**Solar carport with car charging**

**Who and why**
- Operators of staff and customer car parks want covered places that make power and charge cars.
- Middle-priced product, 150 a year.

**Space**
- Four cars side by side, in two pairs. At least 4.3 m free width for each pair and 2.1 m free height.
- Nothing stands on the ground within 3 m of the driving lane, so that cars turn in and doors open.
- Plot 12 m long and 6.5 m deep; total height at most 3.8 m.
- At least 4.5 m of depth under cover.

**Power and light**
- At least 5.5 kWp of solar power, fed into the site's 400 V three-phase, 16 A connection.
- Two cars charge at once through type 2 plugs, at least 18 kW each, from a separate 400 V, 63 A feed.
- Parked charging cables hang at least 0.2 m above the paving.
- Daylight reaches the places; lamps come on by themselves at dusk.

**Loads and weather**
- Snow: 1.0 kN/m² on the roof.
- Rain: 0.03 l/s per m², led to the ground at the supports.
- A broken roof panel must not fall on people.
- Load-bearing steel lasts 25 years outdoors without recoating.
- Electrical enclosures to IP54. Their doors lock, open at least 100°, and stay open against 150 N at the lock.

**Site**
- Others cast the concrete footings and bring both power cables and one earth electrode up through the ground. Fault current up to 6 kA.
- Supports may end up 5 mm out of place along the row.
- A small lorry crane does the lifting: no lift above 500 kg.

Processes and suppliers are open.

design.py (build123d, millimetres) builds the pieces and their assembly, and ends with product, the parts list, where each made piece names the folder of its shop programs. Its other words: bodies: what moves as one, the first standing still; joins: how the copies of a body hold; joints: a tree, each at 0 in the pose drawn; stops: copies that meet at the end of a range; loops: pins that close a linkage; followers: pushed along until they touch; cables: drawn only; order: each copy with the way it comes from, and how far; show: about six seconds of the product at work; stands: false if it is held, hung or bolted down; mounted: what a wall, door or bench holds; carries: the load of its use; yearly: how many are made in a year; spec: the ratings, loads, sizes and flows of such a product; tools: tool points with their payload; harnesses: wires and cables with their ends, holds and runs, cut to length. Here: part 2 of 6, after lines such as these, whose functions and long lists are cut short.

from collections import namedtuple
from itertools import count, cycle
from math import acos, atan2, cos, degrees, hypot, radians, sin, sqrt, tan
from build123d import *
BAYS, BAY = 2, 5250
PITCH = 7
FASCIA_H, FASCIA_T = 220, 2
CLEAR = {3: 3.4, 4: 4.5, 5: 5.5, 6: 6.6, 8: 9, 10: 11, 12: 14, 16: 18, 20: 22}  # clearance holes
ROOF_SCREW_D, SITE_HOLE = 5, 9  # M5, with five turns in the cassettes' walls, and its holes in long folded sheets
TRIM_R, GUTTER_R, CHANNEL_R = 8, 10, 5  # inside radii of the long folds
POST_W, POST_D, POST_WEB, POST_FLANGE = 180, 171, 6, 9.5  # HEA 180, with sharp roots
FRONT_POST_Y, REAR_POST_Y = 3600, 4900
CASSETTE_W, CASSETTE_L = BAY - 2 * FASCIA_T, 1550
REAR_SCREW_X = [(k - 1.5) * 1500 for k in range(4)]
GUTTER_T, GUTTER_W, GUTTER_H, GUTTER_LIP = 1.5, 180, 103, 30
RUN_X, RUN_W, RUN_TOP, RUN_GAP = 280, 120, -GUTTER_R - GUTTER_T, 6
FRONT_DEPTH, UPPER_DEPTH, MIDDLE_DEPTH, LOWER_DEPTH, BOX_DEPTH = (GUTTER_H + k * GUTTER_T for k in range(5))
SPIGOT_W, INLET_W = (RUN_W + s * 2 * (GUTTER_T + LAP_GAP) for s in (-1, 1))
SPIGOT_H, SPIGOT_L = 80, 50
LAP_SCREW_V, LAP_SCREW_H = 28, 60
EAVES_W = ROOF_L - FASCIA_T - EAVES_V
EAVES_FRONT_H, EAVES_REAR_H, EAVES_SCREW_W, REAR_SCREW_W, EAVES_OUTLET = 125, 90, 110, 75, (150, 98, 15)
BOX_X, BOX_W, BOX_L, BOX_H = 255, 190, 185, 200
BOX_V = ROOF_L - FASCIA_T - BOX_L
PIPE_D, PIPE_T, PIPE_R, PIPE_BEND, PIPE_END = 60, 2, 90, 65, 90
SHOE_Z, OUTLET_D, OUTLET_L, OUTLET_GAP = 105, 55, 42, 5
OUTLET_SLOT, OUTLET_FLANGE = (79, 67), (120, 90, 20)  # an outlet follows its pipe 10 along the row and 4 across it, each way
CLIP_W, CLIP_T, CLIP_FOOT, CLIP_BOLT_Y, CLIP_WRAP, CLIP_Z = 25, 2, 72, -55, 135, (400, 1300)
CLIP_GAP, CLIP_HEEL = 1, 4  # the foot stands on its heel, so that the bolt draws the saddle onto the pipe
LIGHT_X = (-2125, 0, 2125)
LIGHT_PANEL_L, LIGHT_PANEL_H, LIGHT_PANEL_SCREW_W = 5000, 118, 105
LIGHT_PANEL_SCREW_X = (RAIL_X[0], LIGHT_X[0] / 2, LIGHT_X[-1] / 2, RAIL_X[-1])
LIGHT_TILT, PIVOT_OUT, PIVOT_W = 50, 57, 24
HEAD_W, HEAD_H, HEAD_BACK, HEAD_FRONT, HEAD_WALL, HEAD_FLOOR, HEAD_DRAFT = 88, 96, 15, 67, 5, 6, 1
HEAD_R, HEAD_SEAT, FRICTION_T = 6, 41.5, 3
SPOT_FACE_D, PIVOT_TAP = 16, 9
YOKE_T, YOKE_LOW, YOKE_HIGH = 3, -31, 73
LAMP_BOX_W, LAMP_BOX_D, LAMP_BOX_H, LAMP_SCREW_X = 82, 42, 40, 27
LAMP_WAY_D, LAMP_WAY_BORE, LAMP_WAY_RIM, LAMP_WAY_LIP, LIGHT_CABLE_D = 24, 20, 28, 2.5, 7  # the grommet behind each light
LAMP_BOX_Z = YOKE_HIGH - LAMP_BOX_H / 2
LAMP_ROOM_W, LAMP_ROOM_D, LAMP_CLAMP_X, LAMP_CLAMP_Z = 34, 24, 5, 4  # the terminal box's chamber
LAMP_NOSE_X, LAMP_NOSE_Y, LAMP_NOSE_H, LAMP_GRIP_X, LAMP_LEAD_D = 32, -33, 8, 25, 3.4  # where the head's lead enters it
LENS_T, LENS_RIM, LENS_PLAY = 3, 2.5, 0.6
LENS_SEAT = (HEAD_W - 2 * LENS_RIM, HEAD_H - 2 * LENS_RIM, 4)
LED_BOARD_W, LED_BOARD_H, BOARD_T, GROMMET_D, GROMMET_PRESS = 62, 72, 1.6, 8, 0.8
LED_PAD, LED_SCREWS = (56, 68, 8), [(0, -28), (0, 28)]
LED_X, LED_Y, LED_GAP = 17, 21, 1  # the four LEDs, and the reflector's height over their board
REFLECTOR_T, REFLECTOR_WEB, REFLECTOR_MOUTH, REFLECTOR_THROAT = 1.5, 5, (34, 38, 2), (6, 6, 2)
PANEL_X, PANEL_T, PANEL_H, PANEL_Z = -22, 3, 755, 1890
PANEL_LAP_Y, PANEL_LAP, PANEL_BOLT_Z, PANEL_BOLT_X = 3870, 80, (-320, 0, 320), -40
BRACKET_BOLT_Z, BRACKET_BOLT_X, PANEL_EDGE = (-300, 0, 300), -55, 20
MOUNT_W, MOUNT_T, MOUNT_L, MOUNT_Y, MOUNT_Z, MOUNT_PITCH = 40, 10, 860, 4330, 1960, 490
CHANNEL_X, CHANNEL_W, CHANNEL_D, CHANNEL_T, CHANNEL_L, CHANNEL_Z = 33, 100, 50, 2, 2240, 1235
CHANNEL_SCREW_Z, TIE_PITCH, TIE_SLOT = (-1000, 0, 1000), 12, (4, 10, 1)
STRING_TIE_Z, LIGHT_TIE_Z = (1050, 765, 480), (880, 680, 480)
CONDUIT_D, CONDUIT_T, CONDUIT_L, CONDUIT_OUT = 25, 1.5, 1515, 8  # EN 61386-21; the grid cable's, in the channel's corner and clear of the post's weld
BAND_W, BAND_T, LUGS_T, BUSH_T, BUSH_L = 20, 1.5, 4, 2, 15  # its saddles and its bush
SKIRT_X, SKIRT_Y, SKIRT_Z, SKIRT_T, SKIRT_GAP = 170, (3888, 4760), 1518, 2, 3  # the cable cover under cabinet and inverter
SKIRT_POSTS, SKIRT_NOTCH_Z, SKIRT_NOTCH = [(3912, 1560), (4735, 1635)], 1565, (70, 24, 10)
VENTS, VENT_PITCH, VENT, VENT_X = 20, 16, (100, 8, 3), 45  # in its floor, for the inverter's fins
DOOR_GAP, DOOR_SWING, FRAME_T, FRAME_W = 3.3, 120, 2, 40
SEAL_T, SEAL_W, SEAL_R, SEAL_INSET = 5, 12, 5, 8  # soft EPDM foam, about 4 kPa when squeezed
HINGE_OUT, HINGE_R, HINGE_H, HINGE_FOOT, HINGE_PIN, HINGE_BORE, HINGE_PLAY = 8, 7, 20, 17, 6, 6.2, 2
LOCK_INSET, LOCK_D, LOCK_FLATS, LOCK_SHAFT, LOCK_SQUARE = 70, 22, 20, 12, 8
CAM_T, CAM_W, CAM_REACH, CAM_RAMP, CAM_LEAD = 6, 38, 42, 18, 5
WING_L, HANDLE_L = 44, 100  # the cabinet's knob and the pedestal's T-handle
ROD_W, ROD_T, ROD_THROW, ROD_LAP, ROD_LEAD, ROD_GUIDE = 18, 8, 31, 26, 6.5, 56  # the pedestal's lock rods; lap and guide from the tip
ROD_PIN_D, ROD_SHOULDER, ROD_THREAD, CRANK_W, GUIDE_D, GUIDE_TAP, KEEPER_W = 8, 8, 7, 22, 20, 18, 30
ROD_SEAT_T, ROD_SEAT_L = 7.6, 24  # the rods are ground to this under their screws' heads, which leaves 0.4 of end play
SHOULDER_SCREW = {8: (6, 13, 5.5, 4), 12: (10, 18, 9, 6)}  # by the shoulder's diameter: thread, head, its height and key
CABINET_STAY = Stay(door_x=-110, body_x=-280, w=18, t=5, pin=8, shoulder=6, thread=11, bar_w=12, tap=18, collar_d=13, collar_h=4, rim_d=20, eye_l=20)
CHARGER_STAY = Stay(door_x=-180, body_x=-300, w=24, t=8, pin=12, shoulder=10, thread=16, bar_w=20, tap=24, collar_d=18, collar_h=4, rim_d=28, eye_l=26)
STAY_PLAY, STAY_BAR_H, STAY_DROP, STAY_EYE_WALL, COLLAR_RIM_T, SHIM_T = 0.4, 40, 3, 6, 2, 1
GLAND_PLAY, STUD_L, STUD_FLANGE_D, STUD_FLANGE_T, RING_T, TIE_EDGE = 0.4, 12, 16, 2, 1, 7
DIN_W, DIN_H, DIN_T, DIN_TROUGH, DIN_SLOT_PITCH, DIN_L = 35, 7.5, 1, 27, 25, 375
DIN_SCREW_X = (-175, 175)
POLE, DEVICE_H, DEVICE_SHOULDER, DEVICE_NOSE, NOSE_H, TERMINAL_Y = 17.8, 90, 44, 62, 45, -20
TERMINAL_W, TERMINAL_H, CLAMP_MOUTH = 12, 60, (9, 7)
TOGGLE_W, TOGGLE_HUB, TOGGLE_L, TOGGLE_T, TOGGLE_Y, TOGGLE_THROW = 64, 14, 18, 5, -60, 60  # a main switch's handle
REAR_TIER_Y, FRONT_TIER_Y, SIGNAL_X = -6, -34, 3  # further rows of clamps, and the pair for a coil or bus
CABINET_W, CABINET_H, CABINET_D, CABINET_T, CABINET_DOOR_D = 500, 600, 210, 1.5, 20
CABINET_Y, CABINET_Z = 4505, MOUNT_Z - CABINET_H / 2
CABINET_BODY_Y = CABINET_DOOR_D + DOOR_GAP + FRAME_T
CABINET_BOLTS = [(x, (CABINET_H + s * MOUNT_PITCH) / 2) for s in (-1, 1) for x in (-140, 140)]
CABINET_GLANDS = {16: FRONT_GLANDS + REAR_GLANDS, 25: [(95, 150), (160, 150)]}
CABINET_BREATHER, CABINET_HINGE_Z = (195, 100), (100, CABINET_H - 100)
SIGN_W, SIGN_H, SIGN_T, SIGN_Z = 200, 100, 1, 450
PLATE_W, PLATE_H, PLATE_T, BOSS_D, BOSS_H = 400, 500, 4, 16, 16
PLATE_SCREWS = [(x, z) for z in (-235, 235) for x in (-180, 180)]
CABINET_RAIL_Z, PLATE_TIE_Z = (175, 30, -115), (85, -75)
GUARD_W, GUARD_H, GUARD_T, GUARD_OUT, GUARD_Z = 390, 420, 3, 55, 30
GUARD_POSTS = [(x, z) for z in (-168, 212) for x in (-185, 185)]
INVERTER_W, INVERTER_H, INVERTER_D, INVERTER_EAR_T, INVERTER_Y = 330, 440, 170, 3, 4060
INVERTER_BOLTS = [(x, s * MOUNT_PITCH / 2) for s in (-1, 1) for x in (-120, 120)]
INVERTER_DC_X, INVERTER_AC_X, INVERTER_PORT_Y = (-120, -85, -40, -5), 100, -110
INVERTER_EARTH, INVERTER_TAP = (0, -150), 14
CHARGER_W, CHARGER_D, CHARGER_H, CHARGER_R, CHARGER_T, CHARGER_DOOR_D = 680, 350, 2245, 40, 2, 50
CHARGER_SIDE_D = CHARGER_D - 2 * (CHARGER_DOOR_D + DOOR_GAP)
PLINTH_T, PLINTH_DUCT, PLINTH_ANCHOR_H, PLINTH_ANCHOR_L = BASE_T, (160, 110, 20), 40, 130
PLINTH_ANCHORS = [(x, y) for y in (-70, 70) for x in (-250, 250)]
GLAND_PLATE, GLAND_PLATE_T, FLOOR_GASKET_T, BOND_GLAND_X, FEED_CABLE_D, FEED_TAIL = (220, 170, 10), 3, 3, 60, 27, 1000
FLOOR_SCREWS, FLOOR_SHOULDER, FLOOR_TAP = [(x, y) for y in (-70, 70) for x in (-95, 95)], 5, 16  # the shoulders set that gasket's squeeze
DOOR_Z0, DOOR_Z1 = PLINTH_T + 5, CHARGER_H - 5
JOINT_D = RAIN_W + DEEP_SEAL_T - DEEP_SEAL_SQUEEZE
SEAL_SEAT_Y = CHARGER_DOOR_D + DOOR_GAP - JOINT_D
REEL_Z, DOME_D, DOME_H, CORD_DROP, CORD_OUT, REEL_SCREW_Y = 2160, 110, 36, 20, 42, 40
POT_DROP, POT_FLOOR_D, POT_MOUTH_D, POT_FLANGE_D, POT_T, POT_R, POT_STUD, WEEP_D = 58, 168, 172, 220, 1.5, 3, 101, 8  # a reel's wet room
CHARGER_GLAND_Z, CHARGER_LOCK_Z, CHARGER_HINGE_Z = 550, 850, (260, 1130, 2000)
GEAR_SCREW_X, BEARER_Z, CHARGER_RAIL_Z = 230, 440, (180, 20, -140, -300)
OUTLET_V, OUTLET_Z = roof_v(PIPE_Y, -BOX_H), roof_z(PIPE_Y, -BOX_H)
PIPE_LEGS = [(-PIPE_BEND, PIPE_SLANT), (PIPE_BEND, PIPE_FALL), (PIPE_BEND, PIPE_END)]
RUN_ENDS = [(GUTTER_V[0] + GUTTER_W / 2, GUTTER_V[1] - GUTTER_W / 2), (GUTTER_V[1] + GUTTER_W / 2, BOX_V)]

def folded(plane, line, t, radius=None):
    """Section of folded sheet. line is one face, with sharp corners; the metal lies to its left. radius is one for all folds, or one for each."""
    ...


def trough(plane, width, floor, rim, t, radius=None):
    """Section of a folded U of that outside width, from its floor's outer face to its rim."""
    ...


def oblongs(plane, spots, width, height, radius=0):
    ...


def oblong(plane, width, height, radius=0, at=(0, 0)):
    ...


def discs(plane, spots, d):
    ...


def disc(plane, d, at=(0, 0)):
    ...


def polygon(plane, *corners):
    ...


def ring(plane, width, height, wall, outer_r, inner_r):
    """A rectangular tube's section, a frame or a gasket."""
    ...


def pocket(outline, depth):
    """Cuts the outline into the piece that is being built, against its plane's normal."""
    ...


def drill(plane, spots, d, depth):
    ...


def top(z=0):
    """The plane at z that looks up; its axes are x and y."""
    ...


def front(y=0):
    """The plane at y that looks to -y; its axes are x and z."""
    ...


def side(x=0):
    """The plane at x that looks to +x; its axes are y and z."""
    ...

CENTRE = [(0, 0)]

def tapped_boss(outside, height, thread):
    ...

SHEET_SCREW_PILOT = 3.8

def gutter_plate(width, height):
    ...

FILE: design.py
def gutter_stub(width):
    """y = 0 is the outer face of the wall that it is welded into, z = 0 its underside."""
    with BuildPart() as stub:
        extrude(trough(front(SPIGOT_L), width, 0, SPIGOT_H, GUTTER_T), SPIGOT_L + GUTTER_R + GUTTER_T)
    return stub.part


def make_spigot():
    """Pours into the high end of a side gutter, which hangs on it by two screws."""
    with BuildPart() as stub:
        add(gutter_stub(SPIGOT_W))
        drill(side(SPIGOT_W / 2), [(LAP_SCREW_V, LAP_SCREW_H)], SHEET_SCREW_PILOT, SPIGOT_W)
    return stub.part


def make_gutter_inlet():
    """The low end of a side gutter lies in it, as far in as the cassettes' places bring it."""
    return gutter_stub(INLET_W)


def side_gutter(depth, start, end):
    half = (end - start) / 2
    with BuildPart() as gutter:
        extrude(trough(front(), RUN_W, -depth, RUN_TOP, GUTTER_T), half - RUN_GAP, both=True)
        drill(side(RUN_W / 2), [(LAP_SCREW_V - half, LAP_SCREW_H + GUTTER_T - depth)], CLEAR[5], RUN_W)
    return gutter.part


def make_upper_side_gutter():
    return side_gutter(UPPER_DEPTH, *RUN_ENDS[0])


def make_lower_side_gutter():
    return side_gutter(LOWER_DEPTH, *RUN_ENDS[1])


def make_rear_gutter():
    """Lies on the rafters, between the last beam and the rear fascia. The drain boxes are cleared through its outlets."""
    with BuildPart() as gutter:
        extrude(folded(side(), [(0, EAVES_FRONT_H), (0, 0), (EAVES_W, 0), (EAVES_W, EAVES_REAR_H)], GUTTER_T, GUTTER_R), CASSETTE_W / 2 - GUTTER_T, both=True)
        pocket(oblongs(top(GUTTER_T), [(s * (BAY / 2 - BOX_X), EAVES_W / 2) for s in (-1, 1)], *EAVES_OUTLET), GUTTER_T)
        drill(front(), [(x, EAVES_SCREW_W) for x in REAR_SCREW_X], SITE_HOLE, GUTTER_T)
        drill(front(EAVES_W - GUTTER_T), [(x, REAR_SCREW_W) for x in REAR_SCREW_X], SHEET_SCREW_PILOT, GUTTER_T)
    return gutter.part


def make_rear_gutter_end():
    return gutter_plate(EAVES_W, EAVES_REAR_H)


def make_drain_box():
    """Back and right side; y = 0 is the box's front."""
    with BuildPart() as box:
        extrude(folded(top(), [(BOX_W / 2, GUTTER_T), (BOX_W / 2, BOX_L), (GUTTER_T - BOX_W / 2, BOX_L)], GUTTER_T), GUTTER_T - BOX_H)
        fillet(box.edges().filter_by(Axis.Y).group_by(Axis.X)[0].sort_by(Axis.Z)[0], GUTTER_T)
    return box.part


def make_drain_box_floor():
    """Floor and left side."""
    with BuildPart() as sheet:
        extrude(folded(front(GUTTER_T), [(-BOX_W / 2, BOX_H), (-BOX_W / 2, 0), (BOX_W / 2, 0)], GUTTER_T), GUTTER_T - BOX_L)
        fillet(sheet.edges().filter_by(Axis.Z).group_by(Axis.X)[-1].sort_by(Axis.Y)[-1], 2 * GUTTER_T)
        with BuildSketch():
            with Locations((0, OUTLET_V - BOX_V)):
                SlotOverall(*OUTLET_SLOT)
        extrude(amount=GUTTER_T, mode=Mode.SUBTRACT)
    return sheet.part


def make_drain_box_front():
    with BuildPart() as plate:
        extrude(oblong(front(), BOX_W, BOX_H, at=(0, -BOX_H / 2)), GUTTER_T / 2, both=True)
        pocket(oblong(front(-GUTTER_T / 2), INLET_W, SPIGOT_H, at=(RUN_X - BOX_X, SPIGOT_H / 2 - BOX_DEPTH)), GUTTER_T)
    return plate.part


def make_drain_outlet():
    with BuildPart() as tube:
        extrude(disc(top(), OUTLET_D), OUTLET_L, both=True)
        Hole(OUTLET_D / 2 - GUTTER_T)
        split(bisect_by=Plane(Rot(-PITCH, 0, 0)), keep=Keep.BOTTOM)
    return tube.part


def make_outlet_flange():
    """Covers the slot in a drain box's floor, wherever the pipe brings its outlet."""
    with BuildPart() as flange:
        extrude(oblong(top(), *OUTLET_FLANGE), GUTTER_T)
        Hole(OUTLET_D / 2 - GUTTER_T)
    return flange.part


def bent_path(first, radius, legs):
    """From the origin toward -y: a first straight, then legs of a turn and a straight."""
    with BuildLine(mode=Mode.PRIVATE) as path:
        run = Line((0, 0), (0, -first))
        for turn, length in legs:
            bend = JernArc(run @ 1, run % 1, radius, turn)
            run = Line(bend @ 1, bend @ 1 + (bend % 1) * length)
    return path.wire()


def make_downpipe():
    """From its mouth: a swan neck into the post's chamber (-x), the fall, and a shoe."""
    with BuildPart() as pipe:
        with BuildSketch(front()):
            Circle(PIPE_D / 2)
            Circle(PIPE_D / 2 - PIPE_T, mode=Mode.SUBTRACT)
        sweep(path=bent_path(PIPE_END, PIPE_R, PIPE_LEGS))
    return pipe.part


def make_pipe_clip():
    """A half saddle about the pipe's axis, which presses the pipe to the post's web."""
    r = PIPE_D / 2
    foot = CLIP_GAP - r
    with BuildPart() as clip:
        extrude(folded(top(), [(0, -r), (foot, -r), (foot, -CLIP_FOOT)], CLIP_T), CLIP_W / 2, both=True)
        revolve(oblong(side(), CLIP_T, CLIP_W, at=(-r - CLIP_T / 2, 0)), Axis.Z, CLIP_WRAP)
        extrude(oblong(top(), CLIP_GAP, CLIP_HEEL, at=(foot - CLIP_GAP / 2, CLIP_HEEL / 2 - CLIP_FOOT)), CLIP_W / 2, both=True)
        drill(side(foot + CLIP_T), [(CLIP_BOLT_Y, 0)], CLEAR[8], CLIP_T)
    return clip.part


# ---------------------------------------------------------------- spotlights
def make_light_panel():
    lamp_z = PIVOT_W + LAMP_BOX_Z
    with BuildPart() as sheet:
        extrude(oblong(front(), LIGHT_PANEL_L, LIGHT_PANEL_H, 2, (0, LIGHT_PANEL_H / 2)), -FASCIA_T)
        drill(front(), [(x, LIGHT_PANEL_SCREW_W) for x in LIGHT_PANEL_SCREW_X], SITE_HOLE, FASCIA_T)
        drill(front(), [(x + s * LAMP_SCREW_X, lamp_z) for x in LIGHT_X for s in (-1, 1)], SITE_HOLE, FASCIA_T)
        drill(front(), [(x, lamp_z) for x in LIGHT_X], LAMP_WAY_RIM + 2, FASCIA_T)
    return sheet.part


YOKE_W = 2 * (HEAD_SEAT + FRICTION_T + YOKE_T)
YOKE_CHEEK = [(PIVOT_OUT, YOKE_LOW), (PIVOT_OUT, YOKE_HIGH), (10, YOKE_HIGH), (-12, 5), (-9, -11), (40, YOKE_LOW)]


def make_light_bracket():
    with BuildPart() as yoke:
        extrude(trough(top(YOKE_LOW), YOKE_W, PIVOT_OUT, -HEAD_BACK, YOKE_T), YOKE_HIGH - YOKE_LOW)
        extrude(polygon(side(), *YOKE_CHEEK), YOKE_W, both=True, mode=Mode.INTERSECT)
        drill(side(YOKE_W / 2), CENTRE, CLEAR[5], YOKE_W)
        drill(front(PIVOT_OUT - YOKE_T), [(s * LAMP_SCREW_X, LAMP_BOX_Z) for s in (-1, 1)], CLEAR[ROOF_SCREW_D], YOKE_T)
        drill(front(PIVOT_OUT - YOKE_T), [(0, LAMP_BOX_Z)], LAMP_WAY_BORE, YOKE_T)
    return yoke.part


LAMP_BOX_FLOOR, LAMP_LEAD_Z = 4, -(LAMP_BOX_H + LAMP_NOSE_H) / 2


def make_light_terminal_box():
    """Its chamber opens to the back, where bracket and grommet shut it; the cable is looped through four spring clamps."""
    screws = [(s * LAMP_SCREW_X, 0) for s in (-1, 1)]
    with BuildPart() as box:
        extrude(oblong(front(), LAMP_BOX_W, LAMP_BOX_H, 3), LAMP_BOX_D)
        drill(front(-LAMP_BOX_D), screws, SEAL_WASHER_D + 2, LAMP_BOX_D - LAMP_BOX_FLOOR)
        drill(front(-LAMP_BOX_D), screws, CLEAR[ROOF_SCREW_D], LAMP_BOX_D)
        pocket(oblong(front(-LAMP_ROOM_D), LAMP_ROOM_W, LAMP_ROOM_W, 3), LAMP_ROOM_D)
        drill(front(-LAMP_ROOM_D - 10), [(s * LAMP_CLAMP_X, k * LAMP_CLAMP_Z) for s in (-1, 1) for k in (-1, 1)], 3.5, 10)
        extrude(oblong(top(-LAMP_BOX_H / 2), 6, 10, 1, (LAMP_NOSE_X + 3, LAMP_NOSE_Y)), -LAMP_NOSE_H)
        extrude(oblong(top(-LAMP_BOX_H / 2), 4, 10, 1, (LAMP_GRIP_X, LAMP_NOSE_Y)), -LAMP_NOSE_H)  # cord grip
        drill(side(LAMP_NOSE_X), [(LAMP_NOSE_Y, LAMP_LEAD_Z)], LAMP_LEAD_D, LAMP_NOSE_X)
    return box.part


def head_casting(stock=0):
    """A cup that opens toward +z, with a pad for the board. stock is left on the pad and the rim."""
    floor, depth = HEAD_WALL - HEAD_BACK, HEAD_FRONT + HEAD_BACK
    mouth = Plane((0, 0, HEAD_FRONT + stock), (1, 0, 0), (0, 0, -1))
    with BuildPart() as cup:
        extrude(oblong(mouth, HEAD_W, HEAD_H, HEAD_R), depth + stock, taper=HEAD_DRAFT)
        fillet(cup.edges().group_by(Axis.Z)[0], 2)
        extrude(oblong(mouth, HEAD_W - 2 * HEAD_WALL, HEAD_H - 2 * HEAD_WALL, HEAD_R), depth + stock - HEAD_WALL, taper=1.5 * HEAD_DRAFT, mode=Mode.SUBTRACT)
        fillet(cup.faces().filter_by(Axis.Z).sort_by(Axis.Z)[1].edges(), 3)
        extrude(oblong(top(floor), *LED_PAD), HEAD_FLOOR - HEAD_WALL + stock, taper=50)
        for s in (-1, 1):  # pivot bosses
            extrude(oblong(top(floor), PIVOT_TAP - 2, 14, 3, (s * (HEAD_SEAT - 1 - PIVOT_TAP / 2), 0)), 17, taper=2)
    return cup.part


def make_light_head():
    """It tilts about x."""
    pad = top(HEAD_FLOOR - HEAD_BACK)
    with BuildPart() as head:
        add(head_casting())
        pocket(oblong(top(HEAD_FRONT), *LENS_SEAT), LENS_T + REFLECTOR_T)
        drill(side(HEAD_SEAT + FRICTION_T), CENTRE, SPOT_FACE_D, FRICTION_T)
        drill(side(-HEAD_SEAT), CENTRE, SPOT_FACE_D, FRICTION_T)
        drill(side(HEAD_SEAT), CENTRE, 5, 2 * HEAD_SEAT)  # M5
        drill(pad, LED_SCREWS, 3, HEAD_FLOOR)  # M3
        drill(pad, CENTRE, GROMMET_D, HEAD_FLOOR)
    return head.part


def lens_outline():
    width, height, radius = LENS_SEAT
    return oblong(top(), width - LENS_PLAY, height - LENS_PLAY, radius)


def make_light_lens():
    with BuildPart() as lens:
        extrude(lens_outline(), LENS_T)
    return lens.part


REFLECTOR_D = HEAD_FRONT - LENS_T - (HEAD_FLOOR - HEAD_BACK + BOARD_T + LED_GAP)


def funnel(i, j, wall=0):
    """Mouth and throat of the reflector's cell in that quarter, or what lies so far round them."""
    width, height, _ = REFLECTOR_MOUTH
    ends = [(0, REFLECTOR_MOUTH, (i * (width + REFLECTOR_WEB) / 2, j * (height + REFLECTOR_WEB) / 2)), (-REFLECTOR_D, REFLECTOR_THROAT, (i * LED_X, j * LED_Y))]
    return [oblong(top(z), w + 2 * wall, h + 2 * wall, r + wall, at) for z, (w, h, r), at in ends]


QUARTERS = [(i, j) for j in (-1, 1) for i in (-1, 1)]


def make_light_reflector():
    """One white funnel for each LED; z = 0 lies under the lens."""
    with BuildPart() as reflector:
        extrude(lens_outline(), -REFLECTOR_T)
        for quarter in QUARTERS:
            loft(funnel(*quarter, REFLECTOR_T), ruled=True)
        underside = reflector.faces().filter_by(Axis.Z).group_by(Axis.Z)[1][0]
        fillet([edge for root in underside.inner_wires() for edge in root.edges()], REFLECTOR_T / 2)
        for quarter in QUARTERS:
            loft(funnel(*quarter), ruled=True, mode=Mode.SUBTRACT)
    return reflector.part


def make_led_board():
    with BuildPart() as board:
        extrude(oblong(top(), LED_BOARD_W, LED_BOARD_H, 3), BOARD_T)
        drill(top(BOARD_T), LED_SCREWS, 3.2, BOARD_T)
        drill(top(BOARD_T), CENTRE, GROMMET_D, BOARD_T)
    return board.part


def make_friction_washer():
    with BuildPart() as pad:
        extrude(disc(top(), 15), FRICTION_T)
        Hole(5.3 / 2)
    return pad.part


def make_light_grommet():
    with BuildPart() as grommet:
        extrude(disc(top(), GROMMET_D + GROMMET_PRESS), -HEAD_FLOOR)
        extrude(disc(top(), GROMMET_D + 4), 2)
        Hole(1.5)
    return grommet.part


# ---------------------------------------------------------------- mounting panel and cable channel
PANEL_REAR_Y, BRACKET_FRONT_Y = REAR_POST_Y - POST_D / 2, FRONT_POST_Y + POST_D / 2


def make_mounting_panel():
    """x from the frame, y from the bolts of its lap, z from its middle."""
    line = [(PANEL_X + PANEL_T, PANEL_LAP_Y - PANEL_LAP / 2), (PANEL_X + PANEL_T, PANEL_REAR_Y), (-POST_W / 2, PANEL_REAR_Y)]
    with BuildPart() as sheet:
        extrude(folded(top(), [(x, y - PANEL_LAP_Y) for x, y in line], PANEL_T), PANEL_H / 2, both=True)
        drill(side(PANEL_X + PANEL_T), [(0, z) for z in PANEL_BOLT_Z], CLEAR[8], PANEL_T)
        drill(front(PANEL_REAR_Y - PANEL_LAP_Y - PANEL_T), [(PANEL_BOLT_X, z) for z in PANEL_BOLT_Z], CLEAR[8], PANEL_T)
    return sheet.part


def make_mounting_bar():
    """Stiffens the panel, and carries cabinet and inverter."""
    bolts = [CABINET_Y + y for y, _ in CABINET_BOLTS[:2]] + [INVERTER_Y + y for y, _ in INVERTER_BOLTS[:2]]
    with BuildPart() as bar:
        extrude(oblong(side(), MOUNT_L, MOUNT_W), MOUNT_T)
        drill(side(MOUNT_T), [(y - MOUNT_Y, 0) for y in bolts], 8, MOUNT_T)  # M8
    return bar.part


def make_panel_bracket():
    post_y = BRACKET_FRONT_Y - PANEL_LAP_Y
    with BuildPart() as sheet:
        extrude(folded(top(), [(BRACKET_BOLT_X - PANEL_EDGE, post_y), (PANEL_X, post_y), (PANEL_X, PANEL_LAP / 2)], PANEL_T), PANEL_H / 2, both=True)
        drill(side(PANEL_X), [(0, z) for z in PANEL_BOLT_Z], CLEAR[8], PANEL_T)
        drill(front(post_y), [(BRACKET_BOLT_X, z) for z in BRACKET_BOLT_Z], CLEAR[8], PANEL_T)
    return sheet.part


def make_cable_channel():
    with BuildPart() as channel:
        extrude(trough(top(), CHANNEL_W, 0, -CHANNEL_D, CHANNEL_T, CHANNEL_R), CHANNEL_L / 2, both=True)
        drill(front(-CHANNEL_T), [(0, z) for z in CHANNEL_SCREW_Z], CLEAR[6], CHANNEL_T)
        for x, heights in ((CHANNEL_W / 2, STRING_TIE_Z), (CHANNEL_T - CHANNEL_W / 2, LIGHT_TIE_Z)):  # bridges for cable ties
            pocket(oblongs(side(x), [((s * TIE_PITCH - CHANNEL_D) / 2, z) for z in heights for s in (-1, 1)], *TIE_SLOT), CHANNEL_T)
    return channel.part


def make_conduit():
    """From the footing's duct, through the base plate, up to the cable cover."""
    with BuildPart() as tube:
        extrude(disc(top(), CONDUIT_D), CONDUIT_L)
        Hole(CONDUIT_D / 2 - CONDUIT_T)
    return tube.part


def make_conduit_saddle():
    """A band about the conduit's axis, with two cranked lugs. One of the channel's screws draws them together."""
    lugs = CONDUIT_D / 2 + CONDUIT_OUT - LUGS_T / 2
    with BuildLine() as slit:
        FilletPolyline((0, 0), (lugs, lugs), (CHANNEL_X + BAND_W / 2, lugs), radius=LUGS_T)
    with BuildPart() as saddle:
        with BuildSketch():
            Circle(CONDUIT_D / 2 + BAND_T)
            trace(slit.line, LUGS_T)
            trace(slit.line, LUGS_T - 2 * BAND_T, mode=Mode.SUBTRACT)
            Circle(CONDUIT_D / 2, mode=Mode.SUBTRACT)
        extrude(amount=BAND_W / 2, both=True)
        drill(front(lugs - LUGS_T / 2), [(CHANNEL_X, 0)], CLEAR[6], LUGS_T)
    return saddle.part


def make_conduit_bush():
    """z = 0 lies on the conduit's mouth. Its round lip keeps the cable off the sawn edge."""
    with BuildPart() as bush:
        extrude(disc(top(BUSH_T), CONDUIT_D + 2 * BUSH_T), -BUSH_L)
        drill(top(), CENTRE, CONDUIT_D - GROMMET_PRESS, BUSH_L)
        Hole(CONDUIT_D / 2 - BUSH_T)
        fillet(bush.edges().group_by(Axis.Z)[-1], CONDUIT_T)
    return bush.part


def make_cable_cover():
    """Shuts in the cables between channel, cabinet and inverter; in the frame's axes. The main earth leaves by the notch in its rear wall."""
    (y0, y1), panel, bend = SKIRT_Y, PANEL_X + PANEL_T, 2 * SKIRT_T
    low, high, step = CABINET_Z - SKIRT_GAP, MOUNT_Z - INVERTER_H / 2 - SKIRT_GAP, CABINET_Y - CABINET_W / 2 - SKIRT_GAP
    channel, walls = CHANNEL_X + CHANNEL_W / 2, top(SKIRT_Z + bend)
    with BuildPart() as cover:
        extrude(folded(walls, [(panel, y0), (SKIRT_X, y0), (SKIRT_X, y1), (channel, y1)], SKIRT_T), high - SKIRT_Z - bend)
        extrude(folded(front(y1 - bend), [(panel, SKIRT_Z), (SKIRT_X, SKIRT_Z), (SKIRT_X, low)], SKIRT_T), y1 - y0 - 2 * bend)
        pocket(polygon(side(SKIRT_X), (step, low), (y1, low), (y1, high), (step, high)), SKIRT_X - panel)
        drill(side(SKIRT_X), SKIRT_POSTS, CLEAR[6], SKIRT_T)
        pocket(oblong(front(y1 - SKIRT_T), *SKIRT_NOTCH, (channel, SKIRT_NOTCH_Z)), SKIRT_T)
        pocket(oblongs(top(SKIRT_Z + SKIRT_T), [(VENT_X, INVERTER_Y + (k - (VENTS - 1) / 2) * VENT_PITCH) for k in range(VENTS)], *VENT), SKIRT_T)
    return cover.part


def make_cover_post():
    """Stands on the mounting panel; the cable cover lies on its end, z = 0."""
    with BuildPart() as post:
        extrude(disc(top(), BOSS_D), PANEL_X + PANEL_T + SKIRT_T - SKIRT_X)
        drill(top(), CENTRE, 6, BOSS_H)  # M6
    return post.part


# ---------------------------------------------------------------- hinges, locks, frames and seals of both enclosures
def make_hinge_leaf():
    """About the pin. Its foot is welded to a side wall."""
    with BuildPart() as leaf:
        extrude(disc(top(), 2 * HINGE_R), HINGE_H / 2, both=True)
        extrude(polygon(top(), (-HINGE_OUT, 3), (0, -5), (5, 3), (0, HINGE_FOOT), (-HINGE_OUT, HINGE_FOOT)), HINGE_H / 2, both=True)
        Hole(HINGE_BORE / 2)
    return leaf.part


def stay_pins(size, joint):
    """The pins on door and body, from the hinges; joint is the gap between the two frames."""
    inset = FRAME_T + size.bar_w / 2
    return Vector(size.door_x, DOOR_GAP / 2 - joint - inset), Vector(size.body_x, DOOR_GAP / 2 + inset)


def stay_link(size, joint):
    """About its pin on the door. The end of its slot stops the door. There its eye drops over the collar, and holds the door against the wind until a finger lifts it."""
    on_door, on_body = stay_pins(size, joint)
    shut, wide = ((on_body - on_door.rotate(Axis.Z, swing)).length for swing in (0, DOOR_SWING))
    near, far, eye_w = shut - size.pin, wide + (size.pin - size.eye_l) / 2, size.collar_d + STAY_PLAY
    with BuildPart() as stay:
        with BuildSketch():
            SlotCenterPoint((far / 2, 0), (far, 0), size.w)
            with Locations((far, 0)):
                SlotOverall(size.eye_l + 2 * STAY_EYE_WALL, eye_w + 2 * STAY_EYE_WALL)
                SlotOverall(size.eye_l, eye_w, mode=Mode.SUBTRACT)
            SlotCenterPoint(((near + far) / 2, 0), (far, 0), size.pin + STAY_PLAY, mode=Mode.SUBTRACT)
        extrude(amount=size.t)
        Hole((size.pin + STAY_PLAY) / 2)
    return stay.part


def make_door_stay():
    return stay_link(CABINET_STAY, DOOR_GAP)


def make_charger_stay():
    """On its arm of 89, 200 N at the lock or a gust of 18 m/s push it with 1.4 kN; it buckles at 5 kN."""
    return stay_link(CHARGER_STAY, JOINT_D)

def stay_collar(size):
    """The stay slides on its top, and drops onto its rim, z = 0."""
    with BuildPart() as collar:
        extrude(disc(top(), size.rim_d), -COLLAR_RIM_T)
        extrude(disc(top(), size.collar_d), size.collar_h)
        chamfer(collar.edges().group_by(Axis.Z)[-1], PIN_CHAMFER)
        Hole((size.pin + 0.1) / 2)
    return collar.part


def make_stay_collar():
    return stay_collar(CABINET_STAY)


def make_charger_stay_collar():
    return stay_collar(CHARGER_STAY)


def make_stay_shim():
    """It leaves the pedestal's stay 1 of end play, enough to lift its eye off the collar."""
    with BuildPart() as shim:
        extrude(disc(top(), CHARGER_STAY.collar_d), SHIM_T)
        Hole((CHARGER_STAY.pin + 0.1) / 2)
    return shim.part


def catch_shoulder(size):
    return size.shoulder + size.collar_h + COLLAR_RIM_T


def stay_bar(size, length):
    """Carries a stay's pin, from a frame to the wall behind it. The origin lies on its underside, at the pin."""
    with BuildPart() as bar:
        extrude(oblong(front(-size.bar_w / 2), size.bar_w, STAY_BAR_H, at=(0, STAY_BAR_H / 2)), -length)
        drill(top(size.tap), CENTRE, SHOULDER_SCREW[size.pin][0], size.tap)  # M6 or M10
    return bar.part


def make_cabinet_stay_bar():
    return stay_bar(CABINET_STAY, CABINET_D - CABINET_T - CABINET_BODY_Y)


def make_cabinet_stay_block():
    return stay_bar(CABINET_STAY, CABINET_DOOR_D - FRAME_T - CABINET_T)


def make_charger_stay_bar():
    return stay_bar(CHARGER_STAY, CHARGER_SIDE_D - 2 * FRAME_T)


def make_charger_stay_block():
    return stay_bar(CHARGER_STAY, SEAL_SEAT_Y - FRAME_T - CHARGER_T)


PIN_HEAD_D, PIN_HEAD_H, PIN_GRIP, PIN_RIVET_D, PIN_CHAMFER = 10, 2, 2 * HINGE_H + HINGE_PLAY, 9, 0.5


def make_hinge_pin():
    """Its lower end is riveted over, so that it can't be drawn from outside."""
    with BuildPart() as pin:
        extrude(disc(top(), PIN_HEAD_D), PIN_HEAD_H)
        extrude(disc(top(), HINGE_PIN), -PIN_GRIP)
        extrude(disc(top(-PIN_GRIP), PIN_RIVET_D), -PIN_HEAD_H)
    return pin.part


def lock_outline(plane, play=0, at=(0, 0)):
    """Two flats keep the housing from turning in its cut-out."""
    with BuildSketch(plane) as outline:
        with Locations(at):
            Circle((LOCK_D + play) / 2)
            Rectangle(LOCK_FLATS + play, 2 * LOCK_D, mode=Mode.INTERSECT)
    return outline.sketch


def lock_housing():
    """z = 0 is the door's face."""
    with BuildPart() as housing:
        extrude(disc(top(), 30), 4, taper=15)
        extrude(lock_outline(top()), -16)
        Hole(LOCK_SHAFT / 2 + 0.05)
    return housing.part


def lock_knob(door_d, wing, square):
    """Handle and shaft; the cam's seat lies level with the back of the frame."""
    seat = door_d + DOOR_GAP + FRAME_T
    with BuildPart() as knob:
        extrude(disc(top(4), 24), 8)
        extrude(oblong(top(12), 10, wing, 4), 14)
        pocket(oblong(top(26), 2, 8), 10)  # keyway
        extrude(disc(top(4), LOCK_SHAFT), -4 - seat)
        extrude(disc(top(-16.1), 16), -1)  # retaining ring
        extrude(oblong(top(-seat), LOCK_SQUARE, LOCK_SQUARE), 0.2 - square)
        drill(top(10 - seat), CENTRE, 5, 10 + square)  # M5
    return knob.part


def make_cabinet_lock():
    return lock_housing()


def make_cabinet_lock_knob():
    return lock_knob(CABINET_DOOR_D, WING_L, CAM_T)


def make_charger_lock():
    return lock_housing()


def make_charger_lock_knob():
    return lock_knob(CHARGER_DOOR_D, HANDLE_L, CAM_T + ROD_T)


def make_lock_cam():
    """Its ramps draw the door onto the seal."""
    land = CAM_W / 2 - CAM_LEAD / tan(radians(CAM_RAMP))
    with BuildPart() as cam:
        extrude(oblong(top(), CAM_REACH + CAM_W / 2, CAM_W, 6, ((CAM_W / 2 - CAM_REACH) / 2, 0)), CAM_T)
        for s in (-1, 1):
            pocket(polygon(side(CAM_W / 2), (s * land, 0), (s * CAM_W / 2, 0), (s * CAM_W / 2, CAM_LEAD)), CAM_REACH + CAM_W / 2)
        pocket(oblong(top(CAM_T), LOCK_SQUARE + 0.2, LOCK_SQUARE + 0.2), CAM_T)
    return cam.part


# The upper (1) and lower (-1) rod: where it hangs on the crank, and the frame's edge that its tip passes
ROD_Y = CHARGER_DOOR_D + DOOR_GAP + FRAME_T + CAM_T + ROD_T
ROD_PIN = {s: (LOCK_INSET - CHARGER_W / 2 - s * ROD_THROW / 2, CHARGER_LOCK_Z + s * ROD_THROW / 2) for s in (-1, 1)}
ROD_EDGE = {-1: PLINTH_T + FRAME_W, 1: CHARGER_H - FRAME_W}
ROD_L = {s: s * (ROD_EDGE[s] - z) + ROD_LAP for s, (_, z) in ROD_PIN.items()}
KEEPER_H = FRAME_W - 2 * CHARGER_T


def make_rod_crank():
    """Sits behind the cam on the lock's square; a quarter turn shoots both rods."""
    pins = [(s * ROD_THROW / 2, s * ROD_THROW / 2) for s in (-1, 1)]
    with BuildPart() as crank:
        with BuildSketch():
            SlotCenterPoint((0, 0), pins[1], CRANK_W)
            Rectangle(LOCK_SQUARE + 0.2, LOCK_SQUARE + 0.2, mode=Mode.SUBTRACT)
        extrude(amount=ROD_T)
        drill(top(ROD_T), pins, 6, ROD_T)  # M6
    return crank.part


def rod_seats(length):
    """The middle and the length of the seats for a rod's two screws."""
    return [(0, ROD_SEAT_L), (length - ROD_GUIDE + ROD_THROW / 2, ROD_SEAT_L + ROD_THROW)]


def rod_blank(length):
    """About its pin on the crank."""
    with BuildPart() as blank:
        extrude(oblong(top(), length + ROD_W * 2 / 3, ROD_W, 3, (length / 2 - ROD_W / 3, 0)), ROD_T)
        Hole((ROD_PIN_D + STAY_PLAY) / 2)
        with BuildSketch():
            with Locations((length - ROD_GUIDE + ROD_THROW / 2, 0)):
                SlotCenterToCenter(ROD_THROW + 2, ROD_PIN_D + STAY_PLAY)
        extrude(amount=ROD_T, mode=Mode.SUBTRACT)
    return blank.part


def lock_rod(length):
    """The ramp at its tip runs up behind a keeper, and draws the door's corner onto the seal."""
    with BuildPart() as rod:
        add(rod_blank(length))
        for x, seat in rod_seats(length):
            pocket(oblong(top(ROD_T), seat, ROD_W, at=(x, 0)), ROD_T - ROD_SEAT_T)
        pocket(polygon(front(-ROD_W / 2), (length - ROD_LEAD / tan(radians(CAM_RAMP)), 0), (length, 0), (length, ROD_LEAD)), ROD_W)
    return rod.part


def make_upper_rod():
    return lock_rod(ROD_L[1])


def make_lower_rod():
    return lock_rod(ROD_L[-1])


def make_rod_guide():
    """Stands on the door's skin; a rod slides on its end, z = 0."""
    with BuildPart() as guide:
        extrude(disc(top(), GUIDE_D), CHARGER_T - ROD_Y)
        drill(top(), CENTRE, 6, GUIDE_TAP)  # M6
    return guide.part


def make_rod_keeper():
    """Stands behind the body's frame; a rod's tip bears on y = 0."""
    with BuildPart() as keeper:
        extrude(oblong(front(), KEEPER_W, KEEPER_H), CAM_T + ROD_T)
    return keeper.part


def door_frame(width, height, holes=(), d=0, tie_z=None, wall=FRAME_W):
    """The flat ring round an opening, about its middle."""
    with BuildPart() as frame:
        extrude(ring(front(), width, height, wall, 0, 8), -FRAME_T)
        if holes:
            drill(front(), holes, d, FRAME_T)
        if tie_z:
            pocket(oblong(front(), *TIE_SLOT, (width / 2 - wall + TIE_EDGE, tie_z)), FRAME_T)
    return frame.part


# ---------------------------------------------------------------- string cabinet
def make_cabinet_shell():
    with BuildPart() as shell:
        extrude(trough(top(CABINET_T), CABINET_W, CABINET_D, CABINET_BODY_Y, CABINET_T), CABINET_H - 2 * CABINET_T)
        drill(front(CABINET_D - CABINET_T), CABINET_BOLTS, CLEAR[8], CABINET_T)
    return shell.part


def make_cabinet_top():
    with BuildPart() as plate:
        extrude(oblong(top(), CABINET_W, CABINET_D - CABINET_BODY_Y, at=(0, (CABINET_D + CABINET_BODY_Y) / 2)), CABINET_T)
        fillet(plate.edges().filter_by(Axis.Z).group_by(Axis.Y)[-1], 2 * CABINET_T)
    return plate.part


def make_cabinet_floor():
    with BuildPart() as plate:
        add(make_cabinet_top())
        for size, spots in CABINET_GLANDS.items():  # gland holes M16 and M25
            drill(top(CABINET_T), spots, size + GLAND_PLAY, CABINET_T)
        drill(top(CABINET_T), [CABINET_BREATHER], 16 + GLAND_PLAY, CABINET_T)
    return plate.part


def make_cabinet_frame():
    return door_frame(CABINET_W, CABINET_H)


def make_cabinet_door():
    """A shallow tray; a second frame is welded on its flanges. Its four corners are welded shut, and drawn open"""
    rim, bend = CABINET_DOOR_D - FRAME_T, 2 * CABINET_T
    with BuildPart() as door:
        extrude(trough(top(), CABINET_W, 0, rim, CABINET_T), CABINET_H / 2 - bend, both=True)
        extrude(trough(Plane.ZY, CABINET_H, 0, rim, CABINET_T), CABINET_W / 2 - bend, both=True)
        pocket(lock_outline(front(), GLAND_PLAY, (LOCK_INSET - CABINET_W / 2, 0)), CABINET_T)
    return door.part


def make_cabinet_seal():
    with BuildPart() as seal:
        extrude(ring(front(), CABINET_W - 2 * SEAL_INSET, CABINET_H - 2 * SEAL_INSET, SEAL_W, SEAL_W + SEAL_R, SEAL_R), -SEAL_T)
    return seal.part


def make_warning_sign():
    """y = 0 lies on the door. Its print warns that the cables from the roof stay live when the isolator is open."""
    with BuildPart() as sign:
        extrude(oblong(front(), SIGN_W, SIGN_H, 5), SIGN_T)
    return sign.part


def make_plate_boss():
    return tapped_boss(BOSS_D, BOSS_H, 6)


def make_cabinet_plate():
    with BuildPart() as plate:
        extrude(oblong(front(), PLATE_W, PLATE_H, 5), -PLATE_T)
        drill(front(), PLATE_SCREWS, CLEAR[6], PLATE_T)
        drill(front(), [(x, z) for z in CABINET_RAIL_Z for x in DIN_SCREW_X] + GUARD_POSTS, 4, PLATE_T)  # M4
        pocket(oblongs(front(), [(TIE_EDGE - PLATE_W / 2, z) for z in PLATE_TIE_Z], *TIE_SLOT), PLATE_T)
    return plate.part


def guard(gear, width, height, middle, posts):
    """Covers the terminals; the devices' noses stand through its windows."""
    with BuildPart() as sheet:
        extrude(oblong(front(), width, height, 5, (0, middle)), GUARD_T)
        for name, x, z in gear.values():
            if name in POLES:
                pocket(oblong(front(-GUARD_T), DEVICE_W[name] + 1, NOSE_H + 1, at=(x, z)), GUARD_T)
        drill(front(-GUARD_T), posts, CLEAR[4], GUARD_T)
    return sheet.part


def make_touch_guard():
    return guard(CABINET_GEAR, GUARD_W, GUARD_H, GUARD_Z, GUARD_POSTS)


def make_inverter():
    """Its ears lie on y = 0, with upright fins between them and the case."""
    fin_d, floor = 45, top(-INVERTER_H / 2)
    with BuildPart() as unit:
        extrude(oblong(front(-fin_d), INVERTER_W, INVERTER_H, 20), INVERTER_D - fin_d)
        chamfer(unit.edges().group_by(Axis.Y)[0], 8)
        extrude(oblongs(front(), [(k * 20, 0) for k in range(-7, 8)], 3, INVERTER_H - 40), fin_d)
        extrude(oblongs(front(), [(x, 0) for x, _ in INVERTER_BOLTS[:2]], 30, MOUNT_PITCH + 30, 4), INVERTER_EAR_T)
        drill(front(-INVERTER_EAR_T), INVERTER_BOLTS, CLEAR[8], INVERTER_EAR_T)
        pocket(oblong(front(-INVERTER_D), 110, 45, 4, (0, -120)), 1)  # display
        extrude(discs(floor, [(x, INVERTER_PORT_Y) for x in INVERTER_DC_X], 18.8), -20)  # PV sockets
        extrude(disc(floor, 30, (INVERTER_AC_X, INVERTER_PORT_Y)), -30)
        drill(floor.offset(INVERTER_TAP), [INVERTER_EARTH], 6, INVERTER_TAP)  # M6
    return unit.part


# ---------------------------------------------------------------- rails and their devices
POLES = {"String fuse": 1, "DC isolator": 4, "DC arrester": 3, "Main switch": 4, "Residual current device": 4, "Inverter breaker": 4, "AC arrester": 5,
         "Distribution block": 4, "Control breaker": 2, "Dusk switch": 2, "Power supply": 4, "Outlet breaker": 4, "Energy meter": 4, "Contactor": 4, "Shunt trip": 1}
DEVICE_W = {name: poles * POLE for name, poles in POLES.items()} | {"Terminal": TERMINAL_W, "Earth terminal": TERMINAL_W}
DC_X, AC_X, SMALL_X, OUTLET_X = -170, 88, -58, 145  # left edges of the cabinet's columns, and the middle of an outlet's
OUTLETS = ((-1, "left"), (1, "right"))
OUTLET_CHAIN = {"breaker": "Outlet breaker", "rcd": "Residual current device", "meter": "Energy meter", "contactor": "Contactor"}


def pole_x(name):
    poles = POLES.get(name, 1)
    return [(k - (poles - 1) / 2) * POLE for k in range(poles)]


def side_by_side(x, z, **devices):
    """Each tag with its piece and its middle, from the left edge x on the rail at z."""
    widths = [DEVICE_W[name] for name in devices.values()]
    return {tag: (name, x + sum(widths[:k]) + widths[k] / 2, z) for k, (tag, name) in enumerate(devices.items())}


def cabinet_gear(high, middle, low):
    return {**side_by_side(DC_X + POLE, middle, isolator="DC isolator"),
            **side_by_side(AC_X - 8 * POLE, high, supply="Power supply", dusk="Dusk switch", control="Control breaker", block="Distribution block"),
            **side_by_side(DC_X, high, arrester_1="DC arrester", arrester_2="DC arrester"),
            **side_by_side(AC_X - 4 * POLE, middle, rcd="Residual current device", arrester="AC arrester"),
            **{f"fuse_{k + 1}": ("String fuse", DC_X + (pole + 0.5) * POLE, low) for k, pole in enumerate((0, 2, 3, 5))},
            **side_by_side(SMALL_X, low, case_pe="Earth terminal", bond_pe="Earth terminal", post_pe="Earth terminal", plus="Terminal", minus="Terminal"),
            **side_by_side(AC_X - 4 * POLE - TERMINAL_W, low, inverter_pe="Earth terminal", breaker="Inverter breaker", main="Main switch", grid_pe="Earth terminal")}


def charger_gear(*rails):
    gear = {**side_by_side(-4 * POLE, rails[0], control="Control breaker", block="Distribution block"),
            **side_by_side(-6 * POLE, rails[1], supply="Power supply"),
            **side_by_side(-2 * POLE, rails[2], arrester="AC arrester"),
            **side_by_side(-2 * POLE, rails[3], main="Main switch", grid_pe="Earth terminal", case_pe="Earth terminal")}
    for s, name in OUTLETS:
        gear |= {f"{name}_{tag}": (piece, s * OUTLET_X, z) for (tag, piece), z in zip(OUTLET_CHAIN.items(), rails)}
        gear |= side_by_side(s * (OUTLET_X - POLE / 2) - 2.5 * POLE, rails[0], **{f"{name}_breaker": "Outlet breaker", f"{name}_trip": "Shunt trip"})
        gear |= {f"{name}_{tag}": (piece, s * (OUTLET_X - 2 * POLE - (k + 0.5) * TERMINAL_W), rails[3]) for k, (tag, piece) in enumerate((("pe", "Earth terminal"), ("pilot", "Terminal")))}
    return gear


CABINET_GEAR, CHARGER_GEAR = cabinet_gear(*CABINET_RAIL_Z), charger_gear(*CHARGER_RAIL_Z)


def make_din_rail():
    """DIN rail TS 35 x 7.5; the lips' front face is y = 0."""
    half = [(DIN_H, DIN_TROUGH / 2), (DIN_T, DIN_TROUGH / 2), (DIN_T, DIN_W / 2)]
    with BuildPart() as rail:
        extrude(folded(side(), [(y, -z) for y, z in half[::-1]] + half, DIN_T, 0.8), DIN_L / 2, both=True)
        with BuildSketch(front(DIN_H)):
            with GridLocations(DIN_SLOT_PITCH, 0, DIN_L // DIN_SLOT_PITCH, 1):
                SlotOverall(15, 5.3)
        extrude(amount=DIN_T, mode=Mode.SUBTRACT)
    return rail.part


DIN_FOOT = [(0, 17.65), (1.2, 17.65), (1.2, 16.4), (2, 16.4), (5, 18.5)]  # DIN foot: recess 35.3, catches with a lead-in


def rail_body(width, outline):
    half = DIN_FOOT + outline
    with BuildPart() as body:
        extrude(polygon(side(), *half, *[(y, -z) for y, z in half[::-1]]), width / 2 - 0.1, both=True)
    return body.part


def modular_device(name, face=None, tiers=(TERMINAL_Y,), signals=()):
    """A device with terminals above and below each pole. Its face has a "toggle" (drawn on: simplified), "plugs" or a "window".
    signals: the x of each pair of small clamps, and whether it lies above (1) or below (-1)."""
    width, nose, poles = DEVICE_W[name], front(-DEVICE_NOSE), pole_x(name)
    with BuildPart() as device:
        add(rail_body(width, [(5, DEVICE_H / 2), (-DEVICE_SHOULDER, DEVICE_H / 2), (-DEVICE_SHOULDER, NOSE_H / 2), (-DEVICE_NOSE, NOSE_H / 2)]))
        for z in (DEVICE_H / 2, 10 - DEVICE_H / 2):
            pocket(oblongs(top(z), [(x, y) for x in poles for y in tiers], *CLAMP_MOUTH), 10)
        for x, end in signals:
            pocket(oblongs(top(end * (DEVICE_H / 2 - 4) + 4), [(x + s * SIGNAL_X, FRONT_TIER_Y) for s in (-1, 1)], 3.5, 4), 8)
        drill(front(-DEVICE_SHOULDER), [(x, s * 36) for x in poles for s in (-1, 1)], 7, 6)
        if face == "toggle":
            extrude(oblong(nose, width - 6, 8, at=(0, 6)), 9)
        if face == "plugs":
            extrude(oblongs(nose, [(x, 0) for x in poles], POLE - 3, NOSE_H - 6), 4)
        if face == "window":
            pocket(oblong(nose, width - 14, 16, at=(0, 6)), 1)
    return device.part


def make_string_fuse():
    return modular_device("String fuse", "plugs")


def make_dc_isolator():
    with BuildPart() as switch:
        add(modular_device("DC isolator"))
        drill(front(-DEVICE_NOSE), CENTRE, 10.1, 20)
    return switch.part


def make_isolator_handle():
    with BuildPart() as handle:
        extrude(disc(front(), 10), -18)
        extrude(disc(front(), 38), 5)
        extrude(oblong(front(-5), 10, 40, 3), 15)
    return handle.part


def make_dc_arrester():
    return modular_device("DC arrester", "plugs", (TERMINAL_Y, FRONT_TIER_Y))


def make_main_switch():
    with BuildPart() as switch:
        add(modular_device("Main switch"))
        drill(side(TOGGLE_W / 2 + 0.1), [(TOGGLE_Y, 0)], TOGGLE_HUB + 0.1, TOGGLE_W + 0.2)
    return switch.part


def make_main_toggle():
    """About its pivot, at half its throw."""
    with BuildPart() as toggle:
        extrude(disc(side(), TOGGLE_HUB), TOGGLE_W / 2, both=True)
        extrude(oblong(side(), TOGGLE_L, TOGGLE_T, 2, (-TOGGLE_L / 2, 0)), TOGGLE_W / 2, both=True)
    return toggle.part


def make_residual_current_device():
    return modular_device("Residual current device", "toggle")


def make_inverter_breaker():
    return modular_device("Inverter breaker", "toggle")


def make_ac_arrester():
    return modular_device("AC arrester", "plugs")


def make_control_breaker():
    return modular_device("Control breaker", "toggle")


def make_dusk_switch():
    return modular_device("Dusk switch", "window")


def make_power_supply():
    return modular_device("Power supply")


def make_outlet_breaker():
    return modular_device("Outlet breaker", "toggle")


def make_energy_meter():
    return modular_device("Energy meter", "window", signals=[(0, 1)])


def make_contactor():
    """With clamps for its coil and its mirror contact."""
    return modular_device("Contactor", "window", signals=[(0, 1), (POLE, 1)])


def make_shunt_trip():
    """Coupled to the right side of an outlet's breaker, which it trips."""
    return modular_device("Shunt trip", "toggle", signals=[(0, -1)])


def make_distribution_block():
    return modular_device("Distribution block", tiers=(REAR_TIER_Y, TERMINAL_Y, FRONT_TIER_Y))


def make_terminal():
    with BuildPart() as block:
        add(rail_body(TERMINAL_W, [(5, TERMINAL_H / 2), (-30, TERMINAL_H / 2), (-42, 16)]))
        for z in (TERMINAL_H / 2, 10 - TERMINAL_H / 2):
            pocket(oblong(top(z), *CLAMP_MOUTH, at=(0, TERMINAL_Y)), 10)
        drill(front(-42), [(0, s * 10) for s in (-1, 1)], 7, 6)
    return block.part


def make_earth_terminal():
    return make_terminal()


# ---------------------------------------------------------------- charging pedestal
BODY_Z, BODY_H, DOOR_H = (PLINTH_T + CHARGER_H) / 2, CHARGER_H - PLINTH_T, DOOR_Z1 - DOOR_Z0


def make_charger_base():
    with BuildPart() as plate:
        extrude(oblong(top(), CHARGER_W, CHARGER_D, CHARGER_R), PLINTH_T)
        drill(top(PLINTH_T), PLINTH_ANCHORS, CLEAR[12], PLINTH_T)
        pocket(oblong(top(PLINTH_T), *PLINTH_DUCT), PLINTH_T)
        drill(top(PLINTH_T), FLOOR_SCREWS, 6, FLOOR_TAP)  # M6
    return plate.part


def make_gland_plate():
    """Shuts the hand hole over the ground duct. It is screwed down from inside, and lifts out with its glands."""
    with BuildPart() as plate:
        extrude(oblong(top(), *GLAND_PLATE), GLAND_PLATE_T)
        drill(top(GLAND_PLATE_T), CENTRE, 40 + GLAND_PLAY, GLAND_PLATE_T)  # gland hole M40
        drill(top(GLAND_PLATE_T), [(BOND_GLAND_X, 0)], 16 + GLAND_PLAY, GLAND_PLATE_T)  # gland hole M16
        drill(top(GLAND_PLATE_T), FLOOR_SCREWS, CLEAR[8], GLAND_PLATE_T)
    return plate.part


def make_charger_side():
    """x = 0 is its outer face."""
    with BuildPart() as wall:
        extrude(oblong(side(), CHARGER_SIDE_D, BODY_H, at=(0, BODY_Z)), -CHARGER_T)
        drill(side(), [(0, CHARGER_GLAND_Z)], 32 + GLAND_PLAY, CHARGER_T)  # gland hole M32
        drill(side(), [(0, REEL_Z - CORD_DROP)], 12, CHARGER_T)
        drill(side(), [(s * REEL_SCREW_Y, REEL_Z) for s in (-1, 1)], CLEAR[5], CHARGER_T)
        drill(side(), [(0, REEL_Z - POT_DROP - POT_MOUTH_D / 2 + WEEP_D / 4)], WEEP_D, CHARGER_T)  # drains the reel's pot
    return wall.part
